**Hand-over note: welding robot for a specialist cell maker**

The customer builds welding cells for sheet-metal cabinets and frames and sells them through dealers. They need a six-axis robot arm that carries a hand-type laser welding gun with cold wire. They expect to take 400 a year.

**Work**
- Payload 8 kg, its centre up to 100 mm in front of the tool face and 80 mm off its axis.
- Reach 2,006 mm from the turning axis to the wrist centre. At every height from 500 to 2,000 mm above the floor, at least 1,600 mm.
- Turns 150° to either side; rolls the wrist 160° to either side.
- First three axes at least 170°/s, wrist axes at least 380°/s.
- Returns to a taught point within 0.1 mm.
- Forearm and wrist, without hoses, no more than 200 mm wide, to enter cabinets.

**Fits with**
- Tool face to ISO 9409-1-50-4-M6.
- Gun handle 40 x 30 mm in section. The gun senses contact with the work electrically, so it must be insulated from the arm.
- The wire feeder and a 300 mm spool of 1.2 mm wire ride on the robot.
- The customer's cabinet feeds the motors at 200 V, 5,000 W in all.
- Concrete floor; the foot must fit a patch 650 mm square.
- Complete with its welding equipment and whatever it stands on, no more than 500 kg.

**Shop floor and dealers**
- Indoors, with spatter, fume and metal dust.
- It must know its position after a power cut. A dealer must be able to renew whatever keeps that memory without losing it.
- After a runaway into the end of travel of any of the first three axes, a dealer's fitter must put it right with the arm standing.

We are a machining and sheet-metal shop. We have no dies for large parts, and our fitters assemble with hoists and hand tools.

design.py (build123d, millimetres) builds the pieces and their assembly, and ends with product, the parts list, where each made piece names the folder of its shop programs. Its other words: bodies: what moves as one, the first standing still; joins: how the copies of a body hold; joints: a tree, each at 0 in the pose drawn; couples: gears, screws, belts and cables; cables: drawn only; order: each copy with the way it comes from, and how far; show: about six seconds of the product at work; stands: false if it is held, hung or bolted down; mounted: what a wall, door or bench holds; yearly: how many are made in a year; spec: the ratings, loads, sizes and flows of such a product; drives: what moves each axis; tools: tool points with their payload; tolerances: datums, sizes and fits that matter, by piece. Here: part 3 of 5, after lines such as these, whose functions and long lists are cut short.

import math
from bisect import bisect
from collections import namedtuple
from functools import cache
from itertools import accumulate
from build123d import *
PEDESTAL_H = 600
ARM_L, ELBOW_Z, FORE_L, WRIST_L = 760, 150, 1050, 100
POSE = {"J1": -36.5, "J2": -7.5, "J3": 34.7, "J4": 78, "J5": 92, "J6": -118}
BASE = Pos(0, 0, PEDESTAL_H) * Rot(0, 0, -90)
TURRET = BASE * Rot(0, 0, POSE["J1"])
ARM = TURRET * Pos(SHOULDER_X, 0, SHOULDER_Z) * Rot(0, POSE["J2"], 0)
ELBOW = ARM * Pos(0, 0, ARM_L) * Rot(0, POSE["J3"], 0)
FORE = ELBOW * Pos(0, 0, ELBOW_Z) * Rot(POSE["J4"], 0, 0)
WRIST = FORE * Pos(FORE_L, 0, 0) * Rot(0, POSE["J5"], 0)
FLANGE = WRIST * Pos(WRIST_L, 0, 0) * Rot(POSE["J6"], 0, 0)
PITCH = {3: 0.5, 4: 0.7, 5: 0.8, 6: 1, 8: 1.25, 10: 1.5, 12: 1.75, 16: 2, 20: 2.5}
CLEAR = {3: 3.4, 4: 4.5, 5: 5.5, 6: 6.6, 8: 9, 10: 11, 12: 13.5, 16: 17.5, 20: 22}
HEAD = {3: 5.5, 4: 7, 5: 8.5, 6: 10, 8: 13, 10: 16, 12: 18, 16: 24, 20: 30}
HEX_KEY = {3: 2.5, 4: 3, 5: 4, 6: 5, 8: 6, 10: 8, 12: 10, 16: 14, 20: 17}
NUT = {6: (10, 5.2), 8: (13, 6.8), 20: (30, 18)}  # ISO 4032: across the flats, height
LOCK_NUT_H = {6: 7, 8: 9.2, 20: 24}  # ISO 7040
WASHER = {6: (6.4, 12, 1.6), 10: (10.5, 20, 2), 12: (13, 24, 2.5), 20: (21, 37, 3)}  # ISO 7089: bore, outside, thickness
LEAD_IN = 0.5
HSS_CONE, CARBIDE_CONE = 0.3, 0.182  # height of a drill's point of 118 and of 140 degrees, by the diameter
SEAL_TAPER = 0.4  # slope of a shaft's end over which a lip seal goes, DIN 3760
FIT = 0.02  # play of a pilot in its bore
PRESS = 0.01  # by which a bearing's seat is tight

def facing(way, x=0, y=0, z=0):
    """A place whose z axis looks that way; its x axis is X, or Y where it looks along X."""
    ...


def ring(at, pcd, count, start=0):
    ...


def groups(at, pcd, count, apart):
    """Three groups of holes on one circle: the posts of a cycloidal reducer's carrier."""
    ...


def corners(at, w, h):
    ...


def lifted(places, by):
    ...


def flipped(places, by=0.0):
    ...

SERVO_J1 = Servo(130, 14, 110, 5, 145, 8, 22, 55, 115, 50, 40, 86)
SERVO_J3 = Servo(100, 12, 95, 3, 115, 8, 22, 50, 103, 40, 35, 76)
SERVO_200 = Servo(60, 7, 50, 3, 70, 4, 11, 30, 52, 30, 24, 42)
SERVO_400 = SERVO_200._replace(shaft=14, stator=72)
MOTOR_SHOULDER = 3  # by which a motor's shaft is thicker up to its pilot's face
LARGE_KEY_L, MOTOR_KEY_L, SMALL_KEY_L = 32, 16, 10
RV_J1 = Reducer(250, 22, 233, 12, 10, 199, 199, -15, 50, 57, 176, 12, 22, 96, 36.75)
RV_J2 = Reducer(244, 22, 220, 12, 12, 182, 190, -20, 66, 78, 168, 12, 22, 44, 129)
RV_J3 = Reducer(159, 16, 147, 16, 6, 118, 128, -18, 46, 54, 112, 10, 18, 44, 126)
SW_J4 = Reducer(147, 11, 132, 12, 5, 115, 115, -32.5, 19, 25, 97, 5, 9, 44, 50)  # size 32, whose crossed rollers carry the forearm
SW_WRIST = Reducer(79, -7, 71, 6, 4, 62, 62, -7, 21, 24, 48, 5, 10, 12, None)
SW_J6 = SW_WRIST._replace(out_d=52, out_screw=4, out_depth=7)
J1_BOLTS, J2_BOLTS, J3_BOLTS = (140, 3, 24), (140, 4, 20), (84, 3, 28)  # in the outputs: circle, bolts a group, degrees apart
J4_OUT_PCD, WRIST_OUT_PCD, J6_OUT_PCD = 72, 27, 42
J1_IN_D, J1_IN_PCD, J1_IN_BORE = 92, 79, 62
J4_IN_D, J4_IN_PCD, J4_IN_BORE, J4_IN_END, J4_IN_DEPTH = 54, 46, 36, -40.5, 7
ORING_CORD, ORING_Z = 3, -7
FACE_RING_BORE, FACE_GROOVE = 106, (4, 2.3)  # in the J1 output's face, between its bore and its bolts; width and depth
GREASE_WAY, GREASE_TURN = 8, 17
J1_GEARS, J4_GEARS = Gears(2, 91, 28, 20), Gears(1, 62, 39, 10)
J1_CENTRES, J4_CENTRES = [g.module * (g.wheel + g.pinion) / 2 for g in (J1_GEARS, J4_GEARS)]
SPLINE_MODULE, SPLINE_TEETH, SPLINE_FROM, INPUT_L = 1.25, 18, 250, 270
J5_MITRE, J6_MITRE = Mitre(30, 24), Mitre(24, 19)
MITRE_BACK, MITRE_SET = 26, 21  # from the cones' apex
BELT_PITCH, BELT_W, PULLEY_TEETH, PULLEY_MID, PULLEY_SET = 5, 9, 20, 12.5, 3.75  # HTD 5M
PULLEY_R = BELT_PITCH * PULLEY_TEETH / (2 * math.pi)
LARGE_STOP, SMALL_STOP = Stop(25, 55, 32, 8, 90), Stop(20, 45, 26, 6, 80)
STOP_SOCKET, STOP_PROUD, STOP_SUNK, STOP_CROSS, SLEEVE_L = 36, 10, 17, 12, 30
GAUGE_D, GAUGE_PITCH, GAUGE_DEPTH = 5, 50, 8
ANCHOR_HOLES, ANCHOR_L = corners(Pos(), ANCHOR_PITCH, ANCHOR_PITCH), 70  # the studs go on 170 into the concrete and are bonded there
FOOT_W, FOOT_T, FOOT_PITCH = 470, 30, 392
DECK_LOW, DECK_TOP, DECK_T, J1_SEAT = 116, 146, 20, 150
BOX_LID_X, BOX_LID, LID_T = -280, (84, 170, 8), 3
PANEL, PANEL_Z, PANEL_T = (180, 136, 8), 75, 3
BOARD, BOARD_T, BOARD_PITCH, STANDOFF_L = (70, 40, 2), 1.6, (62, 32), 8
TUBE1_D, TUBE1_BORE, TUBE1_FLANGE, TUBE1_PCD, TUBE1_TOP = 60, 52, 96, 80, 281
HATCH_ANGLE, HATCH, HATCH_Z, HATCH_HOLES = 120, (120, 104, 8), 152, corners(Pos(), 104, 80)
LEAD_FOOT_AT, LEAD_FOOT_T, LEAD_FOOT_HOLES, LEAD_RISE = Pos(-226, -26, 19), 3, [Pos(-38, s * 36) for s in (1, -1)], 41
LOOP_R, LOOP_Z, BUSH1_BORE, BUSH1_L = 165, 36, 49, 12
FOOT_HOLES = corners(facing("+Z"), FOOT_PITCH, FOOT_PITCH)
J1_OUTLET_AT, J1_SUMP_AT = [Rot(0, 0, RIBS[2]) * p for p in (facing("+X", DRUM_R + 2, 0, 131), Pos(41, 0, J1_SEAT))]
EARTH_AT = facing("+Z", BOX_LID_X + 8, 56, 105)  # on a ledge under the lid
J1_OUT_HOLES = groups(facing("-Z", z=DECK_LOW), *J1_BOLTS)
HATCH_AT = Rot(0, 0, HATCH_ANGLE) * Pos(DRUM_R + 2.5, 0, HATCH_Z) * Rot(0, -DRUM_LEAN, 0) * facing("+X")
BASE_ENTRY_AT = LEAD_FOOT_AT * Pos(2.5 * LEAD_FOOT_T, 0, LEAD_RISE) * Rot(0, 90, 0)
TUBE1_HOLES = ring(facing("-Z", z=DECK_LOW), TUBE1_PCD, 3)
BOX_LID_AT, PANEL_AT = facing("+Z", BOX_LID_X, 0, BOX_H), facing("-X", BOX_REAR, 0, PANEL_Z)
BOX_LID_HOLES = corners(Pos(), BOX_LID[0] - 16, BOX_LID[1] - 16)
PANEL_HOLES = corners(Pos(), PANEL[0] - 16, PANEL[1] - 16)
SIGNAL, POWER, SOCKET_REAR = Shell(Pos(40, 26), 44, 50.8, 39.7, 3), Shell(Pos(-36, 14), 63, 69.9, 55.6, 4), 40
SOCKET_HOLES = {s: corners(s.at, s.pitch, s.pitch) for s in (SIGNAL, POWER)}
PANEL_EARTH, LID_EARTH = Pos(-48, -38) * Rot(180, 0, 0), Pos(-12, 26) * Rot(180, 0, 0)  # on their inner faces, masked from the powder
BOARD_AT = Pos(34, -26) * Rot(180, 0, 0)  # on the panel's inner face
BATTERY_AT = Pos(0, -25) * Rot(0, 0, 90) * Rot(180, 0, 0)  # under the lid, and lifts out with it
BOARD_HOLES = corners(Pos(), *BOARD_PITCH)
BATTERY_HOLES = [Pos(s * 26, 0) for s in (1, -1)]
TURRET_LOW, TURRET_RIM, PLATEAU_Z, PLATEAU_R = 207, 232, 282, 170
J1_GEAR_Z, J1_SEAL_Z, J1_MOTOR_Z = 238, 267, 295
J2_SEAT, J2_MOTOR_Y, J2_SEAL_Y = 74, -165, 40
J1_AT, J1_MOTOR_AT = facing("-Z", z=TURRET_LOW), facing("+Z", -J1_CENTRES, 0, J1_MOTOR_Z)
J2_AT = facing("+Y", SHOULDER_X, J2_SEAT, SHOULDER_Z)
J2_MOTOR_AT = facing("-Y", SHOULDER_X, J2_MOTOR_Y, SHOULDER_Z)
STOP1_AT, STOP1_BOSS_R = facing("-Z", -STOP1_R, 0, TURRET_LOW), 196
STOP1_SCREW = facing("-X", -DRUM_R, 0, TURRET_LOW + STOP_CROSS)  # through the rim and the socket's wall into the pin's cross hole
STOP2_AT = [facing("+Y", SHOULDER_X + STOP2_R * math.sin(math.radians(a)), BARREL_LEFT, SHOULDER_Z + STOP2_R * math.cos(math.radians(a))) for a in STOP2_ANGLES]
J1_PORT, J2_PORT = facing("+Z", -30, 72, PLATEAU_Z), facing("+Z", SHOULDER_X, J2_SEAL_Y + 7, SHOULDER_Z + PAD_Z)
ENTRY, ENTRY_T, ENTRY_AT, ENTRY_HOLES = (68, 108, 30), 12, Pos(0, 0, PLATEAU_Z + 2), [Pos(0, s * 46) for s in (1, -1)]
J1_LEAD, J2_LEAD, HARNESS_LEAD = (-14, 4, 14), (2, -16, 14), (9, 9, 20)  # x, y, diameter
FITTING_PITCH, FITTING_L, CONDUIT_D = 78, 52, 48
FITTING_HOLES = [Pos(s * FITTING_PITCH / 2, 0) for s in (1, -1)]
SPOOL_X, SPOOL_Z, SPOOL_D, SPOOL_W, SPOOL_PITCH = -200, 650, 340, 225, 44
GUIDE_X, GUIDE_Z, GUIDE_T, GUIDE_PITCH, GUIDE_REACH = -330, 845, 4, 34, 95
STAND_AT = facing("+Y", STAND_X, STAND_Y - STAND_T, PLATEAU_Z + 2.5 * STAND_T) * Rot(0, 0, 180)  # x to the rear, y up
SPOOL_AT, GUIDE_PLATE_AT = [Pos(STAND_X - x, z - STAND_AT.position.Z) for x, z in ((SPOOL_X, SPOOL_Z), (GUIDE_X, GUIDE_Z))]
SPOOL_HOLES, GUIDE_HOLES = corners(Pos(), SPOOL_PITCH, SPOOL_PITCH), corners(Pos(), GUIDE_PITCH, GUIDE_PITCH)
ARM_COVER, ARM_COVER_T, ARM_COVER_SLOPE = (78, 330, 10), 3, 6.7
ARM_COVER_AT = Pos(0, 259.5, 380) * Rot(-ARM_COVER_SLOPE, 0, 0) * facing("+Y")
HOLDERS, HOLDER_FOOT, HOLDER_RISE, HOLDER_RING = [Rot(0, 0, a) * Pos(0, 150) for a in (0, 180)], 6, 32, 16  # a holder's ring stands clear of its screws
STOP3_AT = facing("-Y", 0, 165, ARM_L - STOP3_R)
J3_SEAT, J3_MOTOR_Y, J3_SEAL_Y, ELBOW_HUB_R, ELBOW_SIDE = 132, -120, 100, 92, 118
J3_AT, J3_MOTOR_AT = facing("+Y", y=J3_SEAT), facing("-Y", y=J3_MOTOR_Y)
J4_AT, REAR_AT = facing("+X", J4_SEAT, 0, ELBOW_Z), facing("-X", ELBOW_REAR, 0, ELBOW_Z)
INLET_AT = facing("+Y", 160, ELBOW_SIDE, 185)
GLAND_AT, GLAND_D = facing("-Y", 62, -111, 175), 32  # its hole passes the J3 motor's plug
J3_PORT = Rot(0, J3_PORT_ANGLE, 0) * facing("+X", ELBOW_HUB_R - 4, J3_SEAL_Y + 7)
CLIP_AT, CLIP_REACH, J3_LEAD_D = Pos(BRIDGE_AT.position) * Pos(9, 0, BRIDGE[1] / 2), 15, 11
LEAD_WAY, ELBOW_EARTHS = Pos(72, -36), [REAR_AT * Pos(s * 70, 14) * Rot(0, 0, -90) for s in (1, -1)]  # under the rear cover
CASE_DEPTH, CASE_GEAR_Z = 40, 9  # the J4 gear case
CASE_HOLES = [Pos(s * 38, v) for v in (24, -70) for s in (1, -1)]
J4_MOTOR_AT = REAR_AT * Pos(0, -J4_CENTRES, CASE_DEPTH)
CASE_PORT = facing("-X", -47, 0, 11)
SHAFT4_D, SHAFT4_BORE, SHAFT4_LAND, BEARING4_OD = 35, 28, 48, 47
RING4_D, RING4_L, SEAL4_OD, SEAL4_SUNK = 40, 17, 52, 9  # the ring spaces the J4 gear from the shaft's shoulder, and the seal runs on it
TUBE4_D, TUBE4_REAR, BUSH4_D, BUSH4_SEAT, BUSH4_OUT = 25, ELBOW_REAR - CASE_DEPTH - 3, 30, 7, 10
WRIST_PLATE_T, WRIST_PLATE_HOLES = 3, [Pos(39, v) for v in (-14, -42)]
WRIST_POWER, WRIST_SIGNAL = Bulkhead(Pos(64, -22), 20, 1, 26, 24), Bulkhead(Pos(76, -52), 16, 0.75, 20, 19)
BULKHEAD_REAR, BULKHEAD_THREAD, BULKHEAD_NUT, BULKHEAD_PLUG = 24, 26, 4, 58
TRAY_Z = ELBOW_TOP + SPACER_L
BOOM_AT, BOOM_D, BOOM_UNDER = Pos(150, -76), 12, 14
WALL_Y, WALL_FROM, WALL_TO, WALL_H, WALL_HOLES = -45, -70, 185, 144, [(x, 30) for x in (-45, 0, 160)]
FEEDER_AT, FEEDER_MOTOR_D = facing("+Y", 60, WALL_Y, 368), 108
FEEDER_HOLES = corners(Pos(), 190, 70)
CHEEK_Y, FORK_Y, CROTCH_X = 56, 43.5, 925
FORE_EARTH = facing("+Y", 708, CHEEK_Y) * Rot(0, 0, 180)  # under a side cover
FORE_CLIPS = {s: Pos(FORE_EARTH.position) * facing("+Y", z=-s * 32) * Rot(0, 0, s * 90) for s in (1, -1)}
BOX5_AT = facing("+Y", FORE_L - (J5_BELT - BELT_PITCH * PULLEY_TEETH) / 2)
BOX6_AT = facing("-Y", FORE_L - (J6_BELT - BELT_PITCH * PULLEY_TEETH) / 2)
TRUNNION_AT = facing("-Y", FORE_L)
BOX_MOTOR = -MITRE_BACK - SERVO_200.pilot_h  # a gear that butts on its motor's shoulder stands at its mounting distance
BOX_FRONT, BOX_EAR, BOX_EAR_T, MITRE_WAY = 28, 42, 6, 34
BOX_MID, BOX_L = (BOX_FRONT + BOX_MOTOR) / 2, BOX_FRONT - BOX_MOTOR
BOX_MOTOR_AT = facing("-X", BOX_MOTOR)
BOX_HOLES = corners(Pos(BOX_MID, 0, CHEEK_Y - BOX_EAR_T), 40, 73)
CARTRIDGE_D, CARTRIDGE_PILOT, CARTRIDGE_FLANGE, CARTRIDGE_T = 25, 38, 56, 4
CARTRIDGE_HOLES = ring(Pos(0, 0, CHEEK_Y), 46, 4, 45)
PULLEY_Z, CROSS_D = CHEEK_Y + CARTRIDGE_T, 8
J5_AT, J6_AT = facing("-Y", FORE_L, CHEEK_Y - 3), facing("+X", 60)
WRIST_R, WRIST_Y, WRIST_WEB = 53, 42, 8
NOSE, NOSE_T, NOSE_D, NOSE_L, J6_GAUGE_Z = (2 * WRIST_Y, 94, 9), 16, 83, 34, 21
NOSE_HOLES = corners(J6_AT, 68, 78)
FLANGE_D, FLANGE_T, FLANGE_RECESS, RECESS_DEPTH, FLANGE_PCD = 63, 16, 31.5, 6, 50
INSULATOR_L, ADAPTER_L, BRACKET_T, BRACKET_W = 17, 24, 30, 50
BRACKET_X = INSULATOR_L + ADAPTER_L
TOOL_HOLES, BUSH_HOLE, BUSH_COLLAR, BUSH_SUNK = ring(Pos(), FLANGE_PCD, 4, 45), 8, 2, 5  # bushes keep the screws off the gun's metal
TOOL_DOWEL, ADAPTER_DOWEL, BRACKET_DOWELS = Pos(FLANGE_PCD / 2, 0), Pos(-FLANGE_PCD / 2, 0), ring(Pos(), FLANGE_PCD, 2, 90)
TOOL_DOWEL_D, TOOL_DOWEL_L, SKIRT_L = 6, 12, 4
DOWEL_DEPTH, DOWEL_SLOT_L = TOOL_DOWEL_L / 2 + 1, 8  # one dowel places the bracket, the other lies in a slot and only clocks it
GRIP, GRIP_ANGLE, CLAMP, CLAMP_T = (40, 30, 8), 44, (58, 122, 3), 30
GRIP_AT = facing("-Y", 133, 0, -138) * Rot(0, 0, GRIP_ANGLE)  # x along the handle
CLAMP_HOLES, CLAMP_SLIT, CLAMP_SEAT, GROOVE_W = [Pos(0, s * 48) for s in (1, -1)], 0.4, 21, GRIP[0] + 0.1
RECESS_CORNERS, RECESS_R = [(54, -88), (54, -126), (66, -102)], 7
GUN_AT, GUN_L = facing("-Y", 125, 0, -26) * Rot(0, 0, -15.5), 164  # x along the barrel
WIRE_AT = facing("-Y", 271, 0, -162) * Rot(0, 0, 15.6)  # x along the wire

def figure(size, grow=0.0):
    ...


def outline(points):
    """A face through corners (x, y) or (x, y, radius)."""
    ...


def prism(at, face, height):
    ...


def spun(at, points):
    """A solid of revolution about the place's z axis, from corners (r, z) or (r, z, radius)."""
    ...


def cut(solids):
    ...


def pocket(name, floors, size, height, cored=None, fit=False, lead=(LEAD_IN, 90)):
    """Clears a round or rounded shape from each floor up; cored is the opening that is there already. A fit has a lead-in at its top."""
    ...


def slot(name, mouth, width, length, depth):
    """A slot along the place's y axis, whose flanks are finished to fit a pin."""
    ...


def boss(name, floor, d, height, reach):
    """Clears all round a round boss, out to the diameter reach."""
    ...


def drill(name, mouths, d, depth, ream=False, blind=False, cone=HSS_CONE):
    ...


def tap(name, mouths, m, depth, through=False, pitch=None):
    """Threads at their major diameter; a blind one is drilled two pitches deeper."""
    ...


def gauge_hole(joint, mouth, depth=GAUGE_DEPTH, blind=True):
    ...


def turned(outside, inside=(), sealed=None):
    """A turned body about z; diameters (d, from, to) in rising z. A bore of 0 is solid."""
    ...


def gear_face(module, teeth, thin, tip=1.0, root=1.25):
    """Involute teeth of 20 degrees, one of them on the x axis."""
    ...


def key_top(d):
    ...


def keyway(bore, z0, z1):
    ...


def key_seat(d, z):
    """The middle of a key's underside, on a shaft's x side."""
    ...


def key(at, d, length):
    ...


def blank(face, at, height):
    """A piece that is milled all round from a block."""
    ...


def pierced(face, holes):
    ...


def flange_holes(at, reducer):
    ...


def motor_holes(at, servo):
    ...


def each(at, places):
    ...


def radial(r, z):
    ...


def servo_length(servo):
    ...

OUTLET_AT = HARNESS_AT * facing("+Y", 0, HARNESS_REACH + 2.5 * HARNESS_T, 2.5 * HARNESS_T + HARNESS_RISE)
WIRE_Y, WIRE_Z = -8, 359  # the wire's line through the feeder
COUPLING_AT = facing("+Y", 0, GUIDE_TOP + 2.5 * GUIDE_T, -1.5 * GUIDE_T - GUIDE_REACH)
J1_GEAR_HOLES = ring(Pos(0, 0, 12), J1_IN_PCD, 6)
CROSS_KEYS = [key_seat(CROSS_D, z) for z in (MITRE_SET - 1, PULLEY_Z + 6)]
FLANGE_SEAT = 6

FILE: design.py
FLANGE_HOLES = ring(Pos(0, 0, -FLANGE_SEAT), J6_OUT_PCD, 8, 22.5)
TOOL_AT = facing("+X")


def dowel_holes(mouths, cone=HSS_CONE):
    drill("dowel holes", mouths, TOOL_DOWEL_D, DOWEL_DEPTH, ream=True, blind=True, cone=cone)


def make_tool_flange():
    back = -FLANGE_T - 2
    with BuildPart() as flange:
        turned([(FLANGE_D, back, 0)], [(SW_J6.out_d, back, -FLANGE_T), (12, -FLANGE_T, -RECESS_DEPTH), (FLANGE_RECESS, -RECESS_DEPTH, 0)], sealed=back)
        pocket("counterbores", FLANGE_HOLES, 8, FLANGE_SEAT)
        drill("output screws", FLANGE_HOLES, CLEAR[SW_J6.out_screw], FLANGE_T - FLANGE_SEAT)
        tap("tool screws", TOOL_HOLES, 6, 12)
        dowel_holes([TOOL_DOWEL])
    return flange.part


def make_insulator():
    """Keeps the gun's work-contact circuit off the arm. It is of laminate, which holds the screws' preload, and centres on the flange's rim."""
    with BuildPart() as spacer:
        turned([(NOSE_D, -SKIRT_L, INSULATOR_L)], [(FLANGE_D + 0.05, -SKIRT_L, 0), (16, 0, INSULATOR_L - 4), (FLANGE_RECESS, INSULATOR_L - 4, INSULATOR_L)])
        drill("bushes", lifted(TOOL_HOLES, INSULATOR_L), BUSH_HOLE, BUSH_SUNK + 0.5, blind=True)
        drill("tool screws", lifted(TOOL_HOLES, INSULATOR_L), CLEAR[6], INSULATOR_L)
        dowel_holes(flipped([TOOL_DOWEL]) + lifted([ADAPTER_DOWEL], INSULATOR_L))
    return spacer.part


def make_tool_adapter():
    with BuildPart() as adapter:
        turned([(FLANGE_RECESS - 0.05, INSULATOR_L - 3, INSULATOR_L), (FLANGE_D, INSULATOR_L, INSULATOR_L + 4), (74, INSULATOR_L + 4, BRACKET_X)], [(16, INSULATOR_L - 3, BRACKET_X)])
        drill("tool screws", lifted(TOOL_HOLES, BRACKET_X), BUSH_HOLE, ADAPTER_L)
        dowel_holes(flipped([ADAPTER_DOWEL], INSULATOR_L) + lifted(BRACKET_DOWELS, BRACKET_X))
        gauge_hole("J6", radial(37, J6_AT.position.X + J6_GAUGE_Z + GAUGE_PITCH - WRIST_L))
    return adapter.part

# ================================================================ milled pieces
def make_j4_gear_case():
    m, wheel, pinion, w = J4_GEARS
    motor, floor = Pos(0, -J4_CENTRES, CASE_DEPTH), CASE_GEAR_Z + w + 1
    with BuildPart() as case:
        blank((94, 122, 12), Pos(0, -22), CASE_DEPTH)
        pocket("wheel's room", facing("-Z", z=floor), m * (wheel + 2) + 4, floor)
        pocket("pinion's room", facing("-Z", 0, -J4_CENTRES, CASE_DEPTH - 3), m * (pinion + 2) + 2, CASE_DEPTH - 3)
        pocket("bearing seat", facing("-Z", z=floor + 8), BEARING4_OD - PRESS, 8, fit=True)
        pocket("shaft's end", facing("-Z", z=CASE_DEPTH - BUSH4_SEAT), BEARING4_OD - 5, CASE_DEPTH - BUSH4_SEAT - floor - 8)
        pocket("tube bush's seat", Pos(0, 0, CASE_DEPTH - BUSH4_SEAT - 1), BUSH4_D, BUSH4_SEAT + 1, fit=True)
        tap("socket plate's screws", lifted(WRIST_PLATE_HOLES, CASE_DEPTH), 4, 9)
        tap("grease port", [CASE_PORT], 10, 16, through=True, pitch=1)
        pocket("motor pilot", motor * Pos(0, 0, -4), SERVO_400.pilot, 4, fit=True)
        tap("motor screws", motor_holes(motor, SERVO_400), 4, 8)
        drill("screws", lifted(CASE_HOLES, CASE_DEPTH), CLEAR[5], CASE_DEPTH)
    return case.part


@cache
def make_bevel_box():
    half, under = SERVO_200.frame / 2, CHEEK_Y - BOX_EAR_T
    with BuildPart() as box:
        blank((BOX_L, 2 * BOX_EAR, 6), Pos(BOX_MID, 0, -half), CHEEK_Y + half)
        pocket("flanks", [facing("-Z", BOX_MID, s * (half + 12), under) for s in (1, -1)], (BOX_L + 24, 24, 11), under + half)
        pocket("cartridge pilot", Pos(0, 0, WRIST_Y + 1), CARTRIDGE_PILOT, CHEEK_Y - WRIST_Y - 1, fit=True)
        pocket("cartridge's way", Pos(0, 0, -MITRE_WAY / 2 - 1), MITRE_WAY + 1, WRIST_Y + MITRE_WAY / 2 + 2)
        tap("cartridge screws", CARTRIDGE_HOLES, 4, 9)
        pocket("belt tension slots", lifted(BOX_HOLES, -1), (8.5, CLEAR[4], CLEAR[4] / 2), BOX_EAR_T + 1)
        pocket("motor gear's way", BOX_MOTOR_AT * Pos(0, 0, BOX_MOTOR), MITRE_WAY, -BOX_MOTOR)
        pocket("motor pilot", BOX_MOTOR_AT * Pos(0, 0, -4), SERVO_200.pilot, 4, fit=True)
        tap("motor screws", motor_holes(BOX_MOTOR_AT, SERVO_200), 4, 8)
    return box.part


def make_wrist_nose():
    with BuildPart() as nose:
        blank(NOSE, Pos(), NOSE_L)
        boss("round nose", Pos(0, 0, NOSE_T), NOSE_D, NOSE_L - NOSE_T, 130)
        pocket("seal's seat", Pos(0, 0, NOSE_L - 7), 75, 7, fit=True)
        pocket("flange's room", Pos(0, 0, 20), FLANGE_D + 3, NOSE_L - 27)
        drill("screws", lifted(each(J6_AT.inverse(), NOSE_HOLES), NOSE_T), CLEAR[5], NOSE_T)
        pocket("reducer pilot", facing("-Z", z=21), SW_WRIST.body, 21, fit=True)
        tap("case screws", flipped(flange_holes(Pos(), SW_WRIST)), 4, 11)
        gauge_hole("J6", radial(NOSE_D / 2, J6_GAUGE_Z), 6)
    return nose.part


def make_gun_bracket():
    flank, (w, h, _), front = facing("-Y"), CLAMP, BRACKET_X + BRACKET_T
    jaw = lambda u, v, r: (*tuple((flank.inverse() * GRIP_AT * Pos(u, v)).position)[:2], r)
    edge = [(BRACKET_X, 40, 3), (BRACKET_X, -130, 8), (61, -150, 8), jaw(-w / 2, 24, 10), jaw(-w / 2, -h / 2, 3), jaw(w / 2, -h / 2, 3), jaw(w / 2, h / 2, 3), jaw(0, h / 2, 10), (front, -72, 12), (front, 40, 3)]
    with BuildPart() as bracket:
        blank(outline(edge), flank * Pos(0, 0, -BRACKET_W / 2), BRACKET_W)
        pocket("clamp's room", GRIP_AT * Pos(0, 0, -CLAMP_SLIT / 2), (w + 4, h + 12, 6), (BRACKET_W + CLAMP_SLIT) / 2)
        pocket("handle's groove", GRIP_AT * Pos(0, 0, -GRIP[1] / 2), (110, GROOVE_W, 7), BRACKET_W / 2 + GRIP[1] / 2)
        tap("clamp screws", lifted(each(GRIP_AT, CLAMP_HOLES), -CLAMP_SLIT / 2), 8, (BRACKET_W - CLAMP_SLIT) / 2, through=True)
        for a, b in zip(RECESS_CORNERS, RECESS_CORNERS[1:] + RECESS_CORNERS[:1]):  # its corners have the cutter's radius
            along = Vector(b) - Vector(a)
            pocket("recess", flank * Plane(Vector(*a, BRACKET_W / 2 - 3) + along / 2, along, (0, 0, 1)).location, (along.length + 2 * RECESS_R, 2 * RECESS_R, RECESS_R), 3)
        placing, clocking = flipped(each(TOOL_AT, BRACKET_DOWELS), BRACKET_X)
        dowel_holes([placing], CARBIDE_CONE)
        slot("dowel slot", clocking * Rot(0, 0, 90), TOOL_DOWEL_D + FIT, DOWEL_SLOT_L, DOWEL_DEPTH)
        drill("tool screws", flipped(each(TOOL_AT, TOOL_HOLES), BRACKET_X), BUSH_HOLE, BRACKET_T)
    return bracket.part


def make_gun_clamp():
    """Its screws draw the slit shut on the gun's handle."""
    top = CLAMP_SLIT / 2 + CLAMP_T
    with BuildPart() as clamp:
        blank(CLAMP, Pos(0, 0, CLAMP_SLIT / 2), CLAMP_T)
        pocket("handle's groove", facing("-Z", z=GRIP[1] / 2), (CLAMP[0] + 24, GROOVE_W, 7), GRIP[1] / 2)
        pocket("counterbores", lifted(CLAMP_HOLES, CLAMP_SEAT), 15, top - CLAMP_SEAT)
        drill("screws", lifted(CLAMP_HOLES, CLAMP_SEAT), CLEAR[8], CLAMP_SEAT)
        tap("accessory holes", corners(Pos(0, 0, top), 38, 34), 8, 10)
    return clamp.part


# ================================================================ bought units
def stack(steps, bore=0.0, at=Pos()):
    """Diameters (d, from, to) in rising z, round a bore."""
    return spun(at, [(bore / 2, steps[0][1]), *[(d / 2, z) for d, z0, z1 in steps for z in (z0, z1)], (bore / 2, steps[-1][2])])


def hexagon(across):
    return Face(Wire.make_polygon([p.position for p in ring(Pos(), across / math.cos(math.pi / 6), 6)]))


def threads(places, m, depth, male=False, pitch=None):
    return [{"male": male, "d": m, "pitch": pitch or PITCH[m], "from": list(p.position), "to": list((p * Pos(0, 0, -depth)).position)} for p in places]


@cache
def make_screw(m, length):
    r, edge = HEAD[m] / 2, 0.1 * m
    with BuildPart() as screw:  # ISO 4762
        add(spun(Pos(), [(0, -length), (0.4 * m, -length), (m / 2, edge - length), (m / 2, 0), (r, 0), (r, m - edge), (r - edge, m), (0, m)]))
        cut([prism(Pos(0, 0, 0.45 * m), hexagon(HEX_KEY[m]), m)])
    return screw.part


@cache
def make_set_screw(m, length):
    with BuildPart() as screw:  # ISO 4026
        add(spun(Pos(), [(0, -length), (0.38 * m, -length), (m / 2, 0.12 * m - length), (m / 2, 0), (0, 0)]))
        cut([prism(Pos(), hexagon(m / 2), -0.4 * length)])
    return screw.part


@cache
def make_round(*steps, bore=0.0):
    with BuildPart() as piece:
        add(stack(steps, bore))
    return piece.part


@cache
def make_bearing_ring(bore, od, width, outer):
    wall, play = od - bore, 0.1
    land, top, z0, z1 = bore + 0.32 * wall, bore + 0.65 * wall, 0.3 * width, 0.7 * width
    with BuildPart() as bearing:
        if outer:
            add(stack([(od, 0, width)], bore + 0.356 * wall))
            cut([stack([(top + 2 * play, z0 - play, z1 + play)])])
        else:
            add(stack([(land, 0, z0), (top, z0, z1), (land, z1, width)], bore))
    return bearing.part


@cache
def make_lip_seal(d, od, w):
    r, h = d / 2, (od - d) / 2
    case = [(r + a * h, b * w) for a, b in [(0.93, 0), (1, 0.1), (1, 0.9), (0.93, 1), (0.76, 1), (0.72, 0.95), (0.72, 0.28)]]
    lip = [(r + a * w, b * w) for a, b in [(0.3, 0.28), (0.36, 0.88), (0.23, 0.95), (0, 0.72), (0.2, 0.28), (0.22, 0)]]
    with BuildPart() as seal:
        add(spun(Pos(), case + lip))
    return seal.part


def oring_bore(reducer):
    return reducer.spigot - 5


def make_oring(bore):
    with BuildPart() as seal:
        Torus((bore + ORING_CORD) / 2, ORING_CORD / 2)
    return seal.part


def octagon(servo):
    half, cut_off = servo.frame / 2, (servo.pcd - HEAD[servo.screw] - 3) / math.sqrt(2) - servo.frame / 2
    return outline([tuple((Rot(0, 0, 90 * k) * Pos(*p)).position)[:2] for k in range(4) for p in ((half, cut_off), (cut_off, half))])


# A servo's flange seats on z = 0, its shaft points down
@cache
def make_servo_stator(servo):
    with BuildPart() as motor:
        add(prism(Pos(), pierced((servo.frame, servo.frame, servo.frame / 15), [(motor_holes(Pos(), servo), CLEAR[servo.screw])]), servo.flange))
        add(prism(Pos(), servo.pilot - FIT, -servo.pilot_h))
        add(prism(Pos(0, 0, servo.flange), octagon(servo), servo.stator))
        cut([stack([(servo.shaft + MOTOR_SHOULDER + 1, -10, servo.flange), (0.5 * servo.frame + 1, servo.flange, servo.flange + servo.stator)])])
    return motor.part


@cache
def make_servo_rotor(servo):
    top = servo.flange + servo.stator
    with BuildPart() as rotor:
        front = [(servo.shaft, -servo.shaft_l, -servo.pilot_h), (servo.shaft + MOTOR_SHOULDER, -servo.pilot_h, servo.flange + 0.5)]
        add(stack([*front, (0.5 * servo.frame, servo.flange + 0.5, top - 0.5), (SERVO_FRAMES[servo.frame].shaft, top - 0.5, top + servo.brake + 8)]))
        chamfer(rotor.edges().sort_by(Axis.Z)[0], LEAD_IN)
        length, middle = (LARGE_KEY_L, 2 + LARGE_KEY_L / 2 - servo.shaft_l) if servo.shaft > 20 else (MOTOR_KEY_L, -servo.pilot_h - 2 - MOTOR_KEY_L / 2)
        add(key(key_seat(servo.shaft, middle), servo.shaft, length))
    return rotor.part


@cache
def make_servo_brake(frame):
    servo = SERVO_FRAMES[frame]
    with BuildPart() as brake:
        add(prism(Pos(), octagon(servo), servo.brake))
        chamfer(brake.faces().sort_by(Axis.Z)[-1].edges(), frame / 40)
        cut([prism(Pos(), servo.shaft + 1, servo.brake)])
    return brake.part


def servo_socket(servo):
    return radial(servo.cap / 2 + servo.frame / 8, servo_length(servo) - servo.encoder / 2)


@cache
def make_servo_encoder(frame):
    servo = SERVO_FRAMES[frame]
    with BuildPart() as encoder:
        add(spun(Pos(), [(0, 9), (servo.shaft / 2 + 0.5, 9), (servo.shaft / 2 + 0.5, 0), (servo.cap / 2, 0), (servo.cap / 2, servo.encoder, frame / 20), (0, servo.encoder)]))
        add(prism(Pos(0, 0, servo.encoder - servo_length(servo)) * servo_socket(servo), (0.7 * servo.encoder, 0.6 * servo.encoder, 3), -frame / 5))
    return encoder.part


SERVO_FRAMES = {s.frame: s for s in (SERVO_J1, SERVO_J3, SERVO_200)}
OUTPUT_HOLES = {
    RV_J1: groups(Pos(0, 0, RV_J1.out), *J1_BOLTS),
    RV_J2: groups(Pos(0, 0, RV_J2.out), *J2_BOLTS),
    RV_J3: groups(Pos(0, 0, RV_J3.out), *J3_BOLTS),
    SW_J4: ring(Pos(0, 0, SW_J4.out), J4_OUT_PCD, 12),
    SW_WRIST: ring(Pos(0, 0, SW_WRIST.out), WRIST_OUT_PCD, 6),
    SW_J6: ring(Pos(0, 0, SW_J6.out), J6_OUT_PCD, 8, 22.5),
}
CYCLOIDAL = (RV_J1, RV_J2, RV_J3)
INPUT_RACE = SPLINE_FROM + 8  # from the motor's seat
INPUT_RACES = {unit: (z, z + 4) for unit, z in ((RV_J1, 6), (RV_J2, INPUT_RACE + J2_MOTOR_Y - J2_SEAT), (RV_J3, INPUT_RACE + J3_MOTOR_Y - J3_SEAT), (SW_J4, 4), (SW_WRIST, 4), (SW_J6, 4))}
RUN = 0.4  # on the diameter, between a unit's parts


def race(d, z0, z1, play=0.0):
    return stack([(d + 4, z0 - play, z1 + play)])


@cache
def make_reducer_case(unit):
    z0, z1 = sorted((0, unit.flange))
    steps = [(unit.spigot - FIT, unit.low, z0), (unit.od - FIT, z0, z1), (unit.body - FIT, z1, unit.high)]
    with BuildPart() as case:
        add(stack([s for s in steps if s[2] > s[1]], unit.out_d + RUN if unit in CYCLOIDAL else unit.bore))
        cut([prism(Pos(0, 0, 2), unit.out_d + RUN, unit.out), race(unit.out_d + RUN, 4, 12, RUN / 2), *[prism(p, CLEAR[unit.screw], unit.flange) for p in flange_holes(Pos(), unit)]])
        if unit in CYCLOIDAL:
            cut([stack([(unit.spigot + 2, ORING_Z - 2, ORING_Z + 2)], oring_bore(unit))])
    return case.part


@cache
def make_reducer_output(unit):
    low = unit.low + 1 if unit in CYCLOIDAL else 2.5
    with BuildPart() as carrier:
        add(prism(Pos(0, 0, low), unit.out_d - FIT, unit.out - low))
        chamfer(carrier.edges().sort_by(Axis.Z)[-1], LEAD_IN)
        add(race(unit.out_d, 4, 12))
        cut([prism(Pos(0, 0, low), unit.bore, unit.out - low - (0 if unit in (RV_J1, SW_J4) else 12)), race(unit.bore, *INPUT_RACES[unit], RUN / 2)])
        cut(prism(p, unit.out_screw, -unit.out_depth) for p in OUTPUT_HOLES[unit])
        if unit in CYCLOIDAL:
            turn, pcd = unit.out - GREASE_TURN, (unit.bore + unit.out_d) / 2
            cut(prism(p, GREASE_WAY + 2, turn + GREASE_WAY / 2 + 1 - low) for p in ring(Pos(0, 0, low), pcd, 3, 90))
            cut(prism(p * facing("-X"), GREASE_WAY, pcd / 2 - 10) for p in ring(Pos(0, 0, turn), pcd, 3, 90))
            wide, deep = FACE_GROOVE
            cut([stack([(FACE_RING_BORE + 2 * wide, unit.out - deep, unit.out)], FACE_RING_BORE) if unit == RV_J1 else prism(Pos(0, 0, unit.out), 10, -12)])
    return carrier.part


J1_IN_TOP = TURRET_LOW - J1_GEAR_Z + 4
J1_IN_HOLES, J4_IN_HOLES = flipped(ring(Pos(), J1_IN_PCD, 6), J1_IN_TOP), flipped(ring(Pos(), J4_IN_PCD, 6), J4_IN_END)


def make_j1_reducer_input():
    with BuildPart() as hub:
        add([stack([(J1_IN_D - FIT, J1_IN_TOP, RV_J1.low), (RV_J1.bore - RUN, RV_J1.low, RV_J1.out - GREASE_TURN - 5)]), race(RV_J1.bore - RUN, *INPUT_RACES[RV_J1])])
        cut([prism(Pos(0, 0, J1_IN_TOP), J1_IN_BORE, 100), *[prism(p, 5, -12) for p in J1_IN_HOLES]])
    return hub.part


@cache
def make_input_gear():
    """The J2 and J3 reducers' input gear, splined to the input shaft."""
    with BuildPart() as gear:
        add([stack([(RV_J2.bore - RUN, SPLINE_FROM - 1, INPUT_L + 3)]), race(RV_J2.bore - RUN, INPUT_RACE, INPUT_RACE + 4)])
        cut([prism(Pos(0, 0, SPLINE_FROM - 1), gear_face(SPLINE_MODULE, SPLINE_TEETH, -0.05, 1.2, 0.95), 30)])
    return gear.part


def make_j4_reducer_input():
    with BuildPart() as shaft:
        add([stack([(J4_IN_D - FIT, J4_IN_END, SW_J4.low - 0.5), (SW_J4.bore - RUN, SW_J4.low - 0.5, SW_J4.out - 1)]), race(SW_J4.bore - RUN, *INPUT_RACES[SW_J4])])
        cut([prism(Pos(0, 0, J4_IN_END), J4_IN_BORE, 70), *[prism(p, 4, -J4_IN_DEPTH) for p in J4_IN_HOLES]])
    return shaft.part


def make_wrist_reducer_input(shoulder, length):
    with BuildPart() as shaft:
        add([stack([(CROSS_D, shoulder - length, shoulder), (SW_WRIST.bore - RUN, shoulder, SW_WRIST.out - 12.5)]), race(SW_WRIST.bore - RUN, *INPUT_RACES[SW_WRIST])])
        add(key(key_seat(CROSS_D, shoulder - 1 - SMALL_KEY_L / 2), CROSS_D, SMALL_KEY_L))
    return shaft.part


@cache
def make_mitre_gear(mitre, bore):
    r, hub, k, inner = mitre.teeth / 2, mitre.hub / 2, math.sqrt(0.5), 0.7
    flank = [(-1.5, 1.0), (-0.6, 0.9), (0, 0.72), (0.5, 0.54), (1, 0.3)]  # height over the pitch cone, half thickness
    heel = [Vector(r + k * h, s * w, r - k * h) for s in (1, -1) for h, w in flank[::s]]
    tooth = Solid.make_loft([Wire.make_polygon([p * f for p in heel]) for f in (0.995, inner + 0.01)], True)
    root = (r - 1.25 * k, r + 1.25 * k)
    with BuildPart() as gear:
        add(spun(Pos(), [(bore / 2, root[1] * inner), (root[0] * inner, root[1] * inner), root, (hub, 2 * r - hub), (hub, MITRE_BACK - 1), (bore / 2 + 1.2, MITRE_BACK - 1), (bore / 2 + 1.2, MITRE_BACK), (bore / 2, MITRE_BACK)]))
        add([p * tooth for p in ring(Pos(), 0, mitre.teeth)])
        cut([prism(radial(0, MITRE_SET), 3, mitre.hub)])
        keyway(bore, 0, MITRE_BACK)
    return gear.part


@cache
def make_pulley(flanged):
    """The driven pulleys have no outer flange: a belt is hooked over its driving pulley and slid onto them."""
    r = PULLEY_R - 0.57
    gap = outline([(r + 0.5, 1.9), (r - 2.25, 0.95), (r - 2.25, -0.95), (r + 0.5, -1.9)])
    with BuildPart() as pulley:
        add(stack([(10.4, 0, 1), (20, 1, 6.5), (36, 6.5, 7.5), (2 * r, 7.5, 17.5), (36 if flanged else 24, 17.5, 18.5)], CROSS_D))
        cut(prism(p, gap, 10) for p in ring(Pos(0, 0, 7.5), 0, PULLEY_TEETH, 180 / PULLEY_TEETH))
        cut([prism(radial(0, PULLEY_SET), 3, 12)])
        keyway(CROSS_D, 0, 18.5)
    return pulley.part


def make_belt(length):
    span, half = (length - BELT_PITCH * PULLEY_TEETH) / 2, length / 2

    def point(s, h):
        side, s = (1, s) if s < half else (-1, s - half)
        a = max(s - span, 0) / PULLEY_R
        return side * (min(s, span) - span / 2 + (PULLEY_R + h) * math.sin(a)), side * (PULLEY_R + h) * math.cos(a)

    teeth = [point((k + 0.5) * BELT_PITCH + u, h) for k in range(length // BELT_PITCH) for u, h in ((-1.5, -0.52), (-0.85, -2.55), (0.85, -2.55), (1.5, -0.52))]
    back = PULLEY_R + 1.2
    with BuildPart() as belt:
        add(prism(Pos(span / 2, 0, -BELT_W / 2), Face(figure((span + 2 * back, 2 * back, back)).outer_wire(), [Wire.make_polygon(teeth)]), BELT_W))
    return belt.part


@cache
def make_screw_plug():
    with BuildPart() as plug:  # DIN 908 M10 x 1
        add(stack([(10, -8, 0), (14, 0, 3)]))
        cut([prism(Pos(0, 0, 3), hexagon(5), -5)])
    return plug.part


@cache
def make_shaft_key(d, length):
    with BuildPart() as piece:
        add(key(Pos(), d, length))
    return piece.part


def make_seal_ring():
    r, drop = RING4_D / 2, 1
    with BuildPart() as piece:
        add(spun(Pos(), [(SHAFT4_D / 2, 0), (r - drop, 0), (r, drop / SEAL_TAPER), (r, RING4_L), (SHAFT4_D / 2, RING4_L)]))
    return piece.part


@cache
def make_taper_plug(m, length):
    with BuildPart() as plug:
        add(prism(Pos(), m, -length))
        cut([prism(Pos(), hexagon(m / 2), -length / 2)])
    return plug.part


def make_stop_sleeve(stop):
    return make_round((stop.sleeve, stop.length - SLEEVE_L, stop.length), bore=stop.d - 1 + 2 * FIT)


def make_tube_end_bush():
    """Keeps the leads off the J1 guard tube's edge."""
    r, seat = BUSH1_BORE / 2, TUBE1_BORE / 2 + 0.04
    with BuildPart() as bush:
        add(spun(Pos(), [(r, -8, 7), (r + 9, -8), (r + 9, 0), (seat, 0), (seat, BUSH1_L - 1), (seat - 0.5, BUSH1_L), (r, BUSH1_L)]))
    return bush.part


@cache
def make_cable_entry():
    with BuildPart() as entry:
        add(prism(Pos(), pierced(ENTRY, [(ENTRY_HOLES, CLEAR[5]), *[([Pos(x, y)], d) for x, y, d in (J1_LEAD, J2_LEAD, HARNESS_LEAD)]]), ENTRY_T))
    return entry.part


@cache
def make_lead_clip():
    loop = facing("+Y", -CLIP_REACH, -6, J3_LEAD_D / 2 + 1.5)
    with BuildPart() as clip:
        add([prism(Pos(-4.5, 0), pierced((CLIP_REACH + 6, 12, 2), [([Pos(4.5, 0)], CLEAR[5])]), 2), prism(loop, J3_LEAD_D + 2.6, 12)])
        cut([prism(loop, J3_LEAD_D, 12)])
    return clip.part


def make_wrist_socket(size):
    return make_round((size.thread - 2, -BULKHEAD_REAR, -4), (size.flange, -4, 0), (size.thread, 0, BULKHEAD_THREAD))


def make_wrist_plug(size):
    with BuildPart() as plug:
        add(stack([(size.flange, 14, 40), (size.thread + 2, 40, BULKHEAD_PLUG)]))
        cut([prism(Pos(), size.thread, BULKHEAD_THREAD)])
    return plug.part


@cache
def make_standoff():
    with BuildPart() as standoff:
        add(prism(Pos(), pierced(hexagon(5.5), [([Pos()], 3)]), STANDOFF_L))
    return standoff.part


def make_gland():
    with BuildPart() as gland:  # M32 x 1.5, in two halves that close round the lead
        add([stack([(GLAND_D, -8, 0), (33, 0, 20), (24, 20, 25)]), prism(Pos(), hexagon(36), 5), prism(Pos(0, 0, 9), hexagon(36), 9)])
        cut([prism(Pos(0, 0, -8), J3_LEAD_D + 0.5, 40)])
    return gland.part


def make_battery_pack():
    with BuildPart() as pack:
        add(prism(Pos(), pierced((60, 32, 4), [(BATTERY_HOLES, CLEAR[3])]), 2))
        add(prism(Pos(0, 0, 2), (44, 32, 7), 28))
    return pack.part


def make_socket(shell):
    with BuildPart() as socket:
        add(prism(Pos(), pierced((shell.flange, shell.flange, 5), [(corners(Pos(), shell.pitch, shell.pitch), CLEAR[shell.screw])]), 3))
        add(stack([(shell.d - 2, -SOCKET_REAR, -16), (shell.d, -16, 20)]))
    return socket.part


def make_plug(shell):
    with BuildPart() as plug:
        add(stack([(shell.d + 6, 8, 34), (shell.d - 2, 34, 66), (shell.d - 14, 66, 84)]))
        cut([prism(Pos(), shell.d, 20)])
    return plug.part


@cache
def make_conduit_fitting():
    block, neck = (66, 76, 16), 18
    screw = facing("+X", block[0] / 2, 0, (neck + FITTING_L) / 2)
    with BuildPart() as fitting:
        add(prism(Pos(), pierced((FITTING_PITCH + 26, 68, 30), [(FITTING_HOLES, CLEAR[6])]), 8))
        add([stack([(CONDUIT_D + 3.6, -6, 0)]), stack([(62, 8, neck)])])
        add(prism(Pos(0, 0, neck), block, FITTING_L - neck))
        cut([stack([(CONDUIT_D - 2, -6, 0), (CONDUIT_D + 2, 0, FITTING_L)])])
        cut(prism(Pos(0, s * block[1] / 2, neck), (1.2, 4, 0.5), FITTING_L) for s in (1, -1))
        cut([prism(screw, pierced(10, [([Pos()], HEAD[4])]), -3), prism(screw, hexagon(HEX_KEY[4]), -2)])
    return fitting.part


@cache
def make_conduit_holder():
    with BuildPart() as holder:
        add(prism(Pos(0, -HOLDER_RING / 2), pierced((ARM_COVER[0], HOLDER_RING + 22, 4), [([Pos(s * 31, HOLDER_RING / 2) for s in (1, -1)], CLEAR[5])]), HOLDER_FOOT))
        add(prism(facing("+Y", 0, -HOLDER_RING - 9, HOLDER_RISE), (CONDUIT_D + 12, 2 * HOLDER_RISE - 4, 22), 18))
        cut([prism(facing("+Y", 0, -HOLDER_RING - 12, HOLDER_RISE), CONDUIT_D + 2, 24)])
    return holder.part


SPOOL_THREAD, FEEDER_THREAD, COUPLING_STUD = 19, 15, 11


def make_spool_case():
    r = SPOOL_D / 2
    with BuildPart() as case:
        add(spun(Pos(), [(0, 0), (48, 0), (48, 14), (r - 22, 62, 30), (r, 86, 14), (r, 150), (r + 3, 150), (r + 3, 158), (r, 158), (r - 4, SPOOL_W, 24), (0, SPOOL_W)]))
        cut([spun(Pos(), [(52, 24), (r - 24, 68), (r - 5, 90), (r - 12, SPOOL_W - 12), (26, SPOOL_W - 4), (26, 24)]), prism(Pos(), 12, SPOOL_THREAD), *[prism(p, 8, SPOOL_THREAD) for p in SPOOL_HOLES]])
    return case.part


def make_coupling():
    with BuildPart() as coupling:
        add(stack([(10, -COUPLING_STUD, 0), (30, 0, 6), (16, 6, 44), (26, 44, 62), (22, 62, 66), (26, 66, 80)], 3))
    return coupling.part


# The feeder's x runs forward, y down, z away from its wall
FEEDER_T, WIRE_LINE, WIRE_D = 72, (FEEDER_AT.position.Z - WIRE_Z, WIRE_Y - WALL_Y), 1.2
# The wire lies in the groove of each feed roll, and a pressure roll bears on it from above; these are inside the block
ROLL_D, ROLL_W, ROLL_SHAFT, ROLL_SHAFT_L, ROLL_L = 30, 12, 10, 30, 45
ROLLS = [Pos(x, WIRE_LINE[0] + ROLL_D / 2, WIRE_LINE[1] - ROLL_W / 2) for x in (66, -62)]
PRESSURE_ROLLS = [p * Pos(0, -ROLL_D - WIRE_D / 2) for p in ROLLS]
KNOBS = [Pos(x, -28, 46) * Rot(0, 0, lean) * facing("-Y") for x, lean in ((104, -8), (-108, 14))]
FEEDER_MOTOR_HOLES, ROLL_SEATS = [Pos(s * 20, -40) for s in (1, -1)], lifted(ROLLS, ROLL_L - 12)
OUTLET = facing("+X", 124, *WIRE_LINE)


def make_feeder_drive():
    housing = outline([(-128, 72, 8), (-128, -36), (-88, -36), (-70, -78, 30), (-6, -78, 24), (2, -58), (10, -78, 24), (70, -78, 30), (86, -36), (124, -36), (124, 72, 8)])
    with BuildPart() as drive:
        add(prism(Pos(), housing, FEEDER_T))
        cut([prism(p, (62, 84, 30), 8) for p in ROLL_SEATS] + [prism(p, 6, -FEEDER_THREAD) for p in flipped(FEEDER_HOLES)])
        cut([stack([(16, -20, -1), (ROLL_D + 3, -1, ROLL_L)], 0, p) for p in ROLLS] + [stack([(8, -12, -1), (ROLL_D + 3, -1, ROLL_W + 1), (8, ROLL_W + 1, 24)], 0, p) for p in PRESSURE_ROLLS])
        cut([stack([(8, -14, 0), (30, 0, 40)], 0, p) for p in KNOBS] + [prism(p, CLEAR[6], FEEDER_T) for p in FEEDER_MOTOR_HOLES])
        cut([prism(p * Pos(0, -30, 8), (110, 3, 1), -6) for p in ROLL_SEATS] + [prism(OUTLET, 12, -12)])
        add(stack([(16, 0, 60), (24, 60, 100)], 0, facing("-X", -128, *WIRE_LINE)))
        add([spun(Pos(x, y, FEEDER_T), [(0, 0), (6, 0), (6, 3, 2.5), (0, 3)]) for x, y in ((112, 8), (-108, 8), (2, -14))])  # screw heads
        cut([prism(OUTLET, 3, -352)])
    return drive.part


def make_feeder_motor():
    r = FEEDER_MOTOR_D / 2
    with BuildPart() as motor:
        add(spun(Pos(), [(0, 0), (r - 4, 0), (r - 4, -26), (r, -26), (r, -142, 6), (24, -142), (22, -150), (0, -150)]))
        cut(prism(p, 6, -12) for p in FEEDER_MOTOR_HOLES)
    return motor.part


def make_feeder_outlet():
    with BuildPart() as outlet:
        add([stack([(12, -10, 0), (16, 0, 44)]), prism(Pos(0, 0, 20), hexagon(17), 18)])
        cut([prism(Pos(0, 0, -10), 3, 54)])
    return outlet.part


@cache
def roll_drive(length, play=0.0):
    """The flatted end of a feed shaft."""
    return prism(Pos(), ROLL_SHAFT + play, length) - prism(Pos(ROLL_SHAFT - 1 + play / 2, 0), (ROLL_SHAFT, 2 * ROLL_SHAFT, 1), length)


@cache
def make_feed_shaft():
    with BuildPart() as shaft:
        add([stack([(16 - 2 * FIT, -20, 0)]), roll_drive(ROLL_SHAFT_L)])
        cut([prism(Pos(0, 0, ROLL_SHAFT_L), 6, -FEEDER_THREAD)])
    return shaft.part


@cache
def make_feed_roll():
    r, mid, vee, cap = ROLL_D / 2, ROLL_W / 2, 0.85, ROLL_L - 11.5
    with BuildPart() as roll:
        add(spun(Pos(), [(0, 0), (r, 0), (r, mid - vee), (r - vee, mid), (r, mid + vee), (r, ROLL_W), (0, ROLL_W)]))
        add(stack([(22, ROLL_W, cap), (52, cap, ROLL_L - 4), (22, ROLL_L - 4, ROLL_L)]))
        cut([roll_drive(ROLL_SHAFT_L + 1, 2 * FIT), prism(Pos(), CLEAR[6], ROLL_L), *[prism(p, 8, -6) for p in ring(Pos(0, 0, ROLL_L - 4), 38, 4, 45)]])
    return roll.part


@cache
def make_pressure_knob():
    with BuildPart() as knob:
        add(stack([(8, -12, 0), (26, 0, 28), (34, 28, 64)]))
        cut([prism(p, 5, 36) for p in ring(Pos(0, 0, 33), 36, 10)] + [prism(Pos(0, 0, 58), 10, 6)])
    return knob.part


@cache
def make_nut(m, across, height):
    with BuildPart() as nut:
        add(prism(Pos(), pierced(hexagon(across), [([Pos()], m)]), height))
    return nut.part


@cache
def make_lock_nut(m):
    across, height = NUT[m]
    with BuildPart() as nut:
        add([make_nut(m, across, height), stack([(0.9 * across, height, LOCK_NUT_H[m])], m)])
    return nut.part


def make_washer(m):
    bore, od, t = WASHER[m]
    return make_round((od, 0, t), bore=bore)


@cache
def make_earth_terminal():
    with BuildPart() as terminal:
        add([stack([(12, 0, 0.8)], 6.4), prism(Pos(8, 0), (8, 3.4, 0.5), 0.8)])
        add(stack([(4, 10.2, 11), (4.9, 11, 21.5)], 2.4, facing("+X", z=2.5)))
    return terminal.part


BARREL, NOZZLE_AT = GUN_AT * facing("+X"), GUN_AT * facing("+X", 245)
GUIDE_SCREWS = [GUN_AT * facing("-Y", x, -25) for x in (126, 146)]


def make_gun_body():
    with BuildPart() as gun:
        add(prism(BARREL, (50, 36, 7), GUN_L))
        add(prism(GRIP_AT * facing("+X", -52), GRIP, 142))
        cut(prism(GUN_AT * Pos(x, -1, s * 18), (w, 30, 4), -s * 2.5) for x, w in ((78, 48), (134, 44)) for s in (1, -1))
        cut(prism(GRIP_AT * Pos(52, v, s * GRIP[1] / 2), (42, 3, 1.5), -s * 1.5) for v in (-8, 0, 8) for s in (1, -1))
        add([stack([(34, GUN_L, GUN_L + 8), (17, GUN_L + 8, 245), (12, 245, 255)], 0, BARREL), prism(BARREL * Pos(0, 0, GUN_L + 10), hexagon(27), 18)])
        add(stack([(7, 0, 8), (14, 8, 16)], 0, GUN_AT * facing("+Y", GUN_L - 12, 24)))
        add(prism(GRIP_AT * Pos(62, -GRIP[0] / 2 - 1, -6), (28, 12, 4), 12))  # trigger
        cut([prism(BARREL * Pos(0, 0, GUN_L - 7), pierced((54, 40, 7), [([Pos()], (48, 34, 6))]), 1)])  # seam of the window's drawer
        cut(prism(GUN_AT * Pos(GUN_L - 3.2, 0, s * 18), 4, -s * 4) for s in (1, -1))  # the nozzle tube's locking screws
        cut(prism(p, 4, -10) for p in GUIDE_SCREWS)
    return gun.part

def make_gun_nozzle():
    with BuildPart() as nozzle:
        add(spun(Pos(), [(6, 0), (10, 0), (10, 39), (8, 41), (8, 51), (3.5, 71), (2, 71), (4, 12), (6, 12)]))
    return nozzle.part


def make_wire_guide():
    with BuildPart() as guide:
        add(stack([(14, 0, 45), (12, 45, 80), (5, 80, 148)], 2))
        add([prism(Pos(0, 0, z), pierced(hexagon(15), [([Pos()], 2)]), h) for z, h in ((2, 13), (20, 12), (37, 8))])
    return guide.part


def make_guide_holder():
    flank = facing("-Y")
    at = lambda frame, x, y: tuple((flank.inverse() * frame * Pos(x, y)).position)[:2]
    arm = [at(GUN_AT, 116, -25), at(GUN_AT, 116, -42), at(GUN_AT, 160, -42), at(WIRE_AT, 45, 16), at(WIRE_AT, 45, -9), at(WIRE_AT, 55, -9), at(WIRE_AT, 55, 22), at(GUN_AT, 166, -33), at(GUN_AT, 160, -25)]
    with BuildPart() as holder:
        add(prism(flank * Pos(0, 0, -9), outline(arm), 18))
        cut([prism(WIRE_AT * facing("+X", 45), 12, 10), *[prism(p, CLEAR[4], 17) for p in GUIDE_SCREWS]])
    return holder.part


# ================================================================ places in the robot
OVER = Rot(180, 0, 0)
J1_CASE, J2_CASE, J3_CASE, J4_CASE, J5_CASE, J6_CASE = TURRET * J1_AT, TURRET * J2_AT, ELBOW * J3_AT, ELBOW * J4_AT, FORE * J5_AT, WRIST * J6_AT
PANEL_IN, GEAR_CASE, BOX5, BOX6, TRUNNION = BASE * PANEL_AT, ELBOW * REAR_AT, FORE * BOX5_AT, FORE * BOX6_AT, FORE * TRUNNION_AT
MOTOR1, MOTOR2, MOTOR3 = TURRET * J1_MOTOR_AT, TURRET * J2_MOTOR_AT * Rot(0, 0, 180), ELBOW * J3_MOTOR_AT * Rot(0, 0, 90)
MOTOR4, MOTOR5, MOTOR6 = ELBOW * J4_MOTOR_AT, BOX5 * BOX_MOTOR_AT, BOX6 * BOX_MOTOR_AT
GEAR1, PINION1 = TURRET * Pos(0, 0, J1_GEAR_Z), TURRET * Pos(-J1_CENTRES, 0, J1_GEAR_Z)
J4_MESH = Rot(0, 0, -90 / J4_GEARS.pinion)
GEAR4, PINION4 = GEAR_CASE * Pos(0, 0, CASE_GEAR_Z), GEAR_CASE * Pos(0, -J4_CENTRES, CASE_GEAR_Z) * J4_MESH
BEARING4, WRIST_BEARING = GEAR4 * Pos(0, 0, J4_GEARS.width + 2), TRUNNION * Pos(0, 0, WRIST_Y - 7)
INPUT_SHAFTS, CARTRIDGES = [MOTOR2 * OVER, MOTOR3 * OVER], [BOX5, BOX6, TRUNNION]
CROSS_BEARINGS = [p * Pos(0, 0, z) for p in CARTRIDGES for z in (MITRE_BACK, PULLEY_Z - 5)]
HALF_TOOTH = Rot(0, 0, 180 / J6_MITRE.teeth)
J6_MESH = HALF_TOOTH * Rot(0, 0, -POSE["J5"])
MITRES, MOTOR_MITRE = [*CARTRIDGES, BOX6 * facing("-X") * HALF_TOOTH, WRIST * facing("+X") * J6_MESH], BOX5 * facing("-X")
PULLEYS = lifted([*CARTRIDGES, FORE * facing("+Y", FORE_L)], PULLEY_Z)
TOOL, TRAY, FEEDER, STAND = FLANGE * TOOL_AT, ELBOW * Pos(0, 0, TRAY_Z), ELBOW * FEEDER_AT, TURRET * STAND_AT
GUIDE, BOOM = FLANGE * WIRE_AT * facing("+X"), TRAY * BOOM_AT
GUIDE_PLATE = STAND * GUIDE_PLATE_AT * Pos(0, 0, -GUIDE_T)
STOPS, STOP3 = [TURRET * STOP1_AT, *each(TURRET, STOP2_AT)], ARM * STOP3_AT
FITTINGS = [TURRET * OUTLET_AT, ELBOW * INLET_AT]
SIGNAL_PLACE, POWER_PLACE = [PANEL_IN * s.at * Pos(0, 0, PANEL_T) for s in (SIGNAL, POWER)]
CASE_BACK, J1_FACE = GEAR_CASE * Pos(0, 0, CASE_DEPTH), BASE * Pos(0, 0, J1_SEAT)
WRIST_POWER_PLACE, WRIST_SIGNAL_PLACE = CASE_BACK * WRIST_POWER.at, CASE_BACK * WRIST_SIGNAL.at
ENTRIES, TUBE1_MOUTH = [TURRET * ENTRY_AT, BASE * BASE_ENTRY_AT], BASE * Pos(0, 0, DECK_LOW - 6)
COVER_FACE = ARM * ARM_COVER_AT * Pos(0, 0, ARM_COVER_T)
HOLDER_PLACES = each(COVER_FACE, HOLDERS)
LEAD_CLIPS = [ELBOW * CLIP_AT, *each(FORE, FORE_CLIPS.values())]
ANCHORS, BOX_LID_IN, EARTH = each(BASE * Pos(0, 0, -PEDESTAL_H), ANCHOR_HOLES), BASE * BOX_LID_AT, BASE * EARTH_AT * Rot(0, 0, -90)
EARTHS = [EARTH, *each(ELBOW, ELBOW_EARTHS), FORE * FORE_EARTH, PANEL_IN * PANEL_EARTH, BOX_LID_IN * LID_EARTH]
J2_OUTPUT, J3_OUTPUT = ARM * facing("+Y", y=J2_SEAT), ARM * facing("+Y", 0, J3_SEAT, ARM_L)
GREASE_INLETS = [TURRET * J1_PORT, TURRET * J2_PORT, ELBOW * J3_PORT]
GREASE_OUTLETS = [BASE * J1_OUTLET_AT * Pos(0, 0, -2), J2_OUTPUT * Pos(0, 0, RV_J2.out), J3_OUTPUT * Pos(0, 0, RV_J3.out)]
GREASE_PORTS = [*GREASE_INLETS, *GREASE_OUTLETS[1:], GEAR_CASE * CASE_PORT]
TOOL_DOWELS = [TOOL * p * Pos(0, 0, z - TOOL_DOWEL_L / 2) for p, z in ((TOOL_DOWEL, 0), (ADAPTER_DOWEL, INSULATOR_L), *((p, BRACKET_X) for p in BRACKET_DOWELS))]
SHAFT_KEYS = [c * p for c in CARTRIDGES for p in CROSS_KEYS]
BUSHES, COUPLING = lifted(each(TOOL, TOOL_HOLES), BRACKET_X + BRACKET_T), GUIDE_PLATE * COUPLING_AT
KEY_TOP = key_top(SERVO_J1.shaft)


def brake_at(motor, servo):
    return motor * Pos(0, 0, servo.flange + servo.stator)


def encoder_at(motor, servo):
    return brake_at(motor, servo) * Pos(0, 0, servo.brake)


def on_motor(motor, servo):
    return lifted(motor_holes(motor, servo), servo.flange)


def on_case(case, unit):
    return lifted(flange_holes(case, unit), unit.flange) if unit.flange > 0 else flipped(flange_holes(case, unit), unit.flange)


def on(frame, holes, by=0.0):
    return lifted(each(frame, holes), by)


# name: thread, length, places; one body for all, or one for each
SCREWS = {
    "Foot bolt": (20, 50, on(BASE, FOOT_HOLES, FOOT_T), "base"),
    "Lid screw": (5, 10, on(BOX_LID_IN, BOX_LID_HOLES, LID_T), "base"),
    "Earth screw": (6, 10, lifted(EARTHS[:4], 0.8), ["base", "elbow", "elbow", "forearm"]),
    "Sheet earth screw": (6, 8, lifted(EARTHS[4:], 0.8), "base"),
    "Panel screw": (5, 10, on(PANEL_IN, PANEL_HOLES, PANEL_T), "base"),
    "Socket screw": (3, 6, on(PANEL_IN, SOCKET_HOLES[SIGNAL], PANEL_T + 3), "base"),
    "Power socket screw": (4, 8, on(PANEL_IN, SOCKET_HOLES[POWER], PANEL_T + 3), "base"),
    "Standoff screw": (3, 6, flipped(each(PANEL_IN * BOARD_AT, BOARD_HOLES), -PANEL_T), "base"),
    "Board screw": (3, 5, on(PANEL_IN * BOARD_AT, BOARD_HOLES, STANDOFF_L + BOARD_T), "base"),
    "Battery screw": (3, 5, on(BOX_LID_IN * BATTERY_AT, BATTERY_HOLES, 2), "base"),
    "Guard tube screw": (5, 14, on(BASE, TUBE1_HOLES, 6), "base"),
    "Lead bracket screw": (6, 12, on(BASE * LEAD_FOOT_AT, LEAD_FOOT_HOLES, LEAD_FOOT_T), "base"),
    "Hatch screw": (5, 10, on(BASE * HATCH_AT, HATCH_HOLES, LID_T), "base"),
    "J1 output bolt": (12, 50, on(BASE, J1_OUT_HOLES), "base"),
    "J1 case bolt": (10, 40, on_case(J1_CASE, RV_J1), "turret"),
    "J1 gear screw": (5, 25, on(GEAR1, J1_GEAR_HOLES), "J1 input"),
    "J1 motor screw": (8, 25, on_motor(MOTOR1, SERVO_J1), "turret"),
    "Stop screw": (LARGE_STOP.screw, LARGE_STOP.screw_l, lifted(STOPS[1:], LARGE_STOP.length - STOP_SUNK), "turret"),
    "Stop cross screw": (6, 40, [TURRET * STOP1_SCREW], "turret"),
    "J3 stop screw": (SMALL_STOP.screw, SMALL_STOP.screw_l, lifted([STOP3], SMALL_STOP.length - STOP_SUNK), "lower arm"),
    "Cable entry screw": (5, 20, [p for entry in ENTRIES for p in on(entry, ENTRY_HOLES, ENTRY_T)], ["turret"] * 2 + ["base"] * 2),
    "J2 case bolt": (12, 40, on_case(J2_CASE, RV_J2), "turret"),
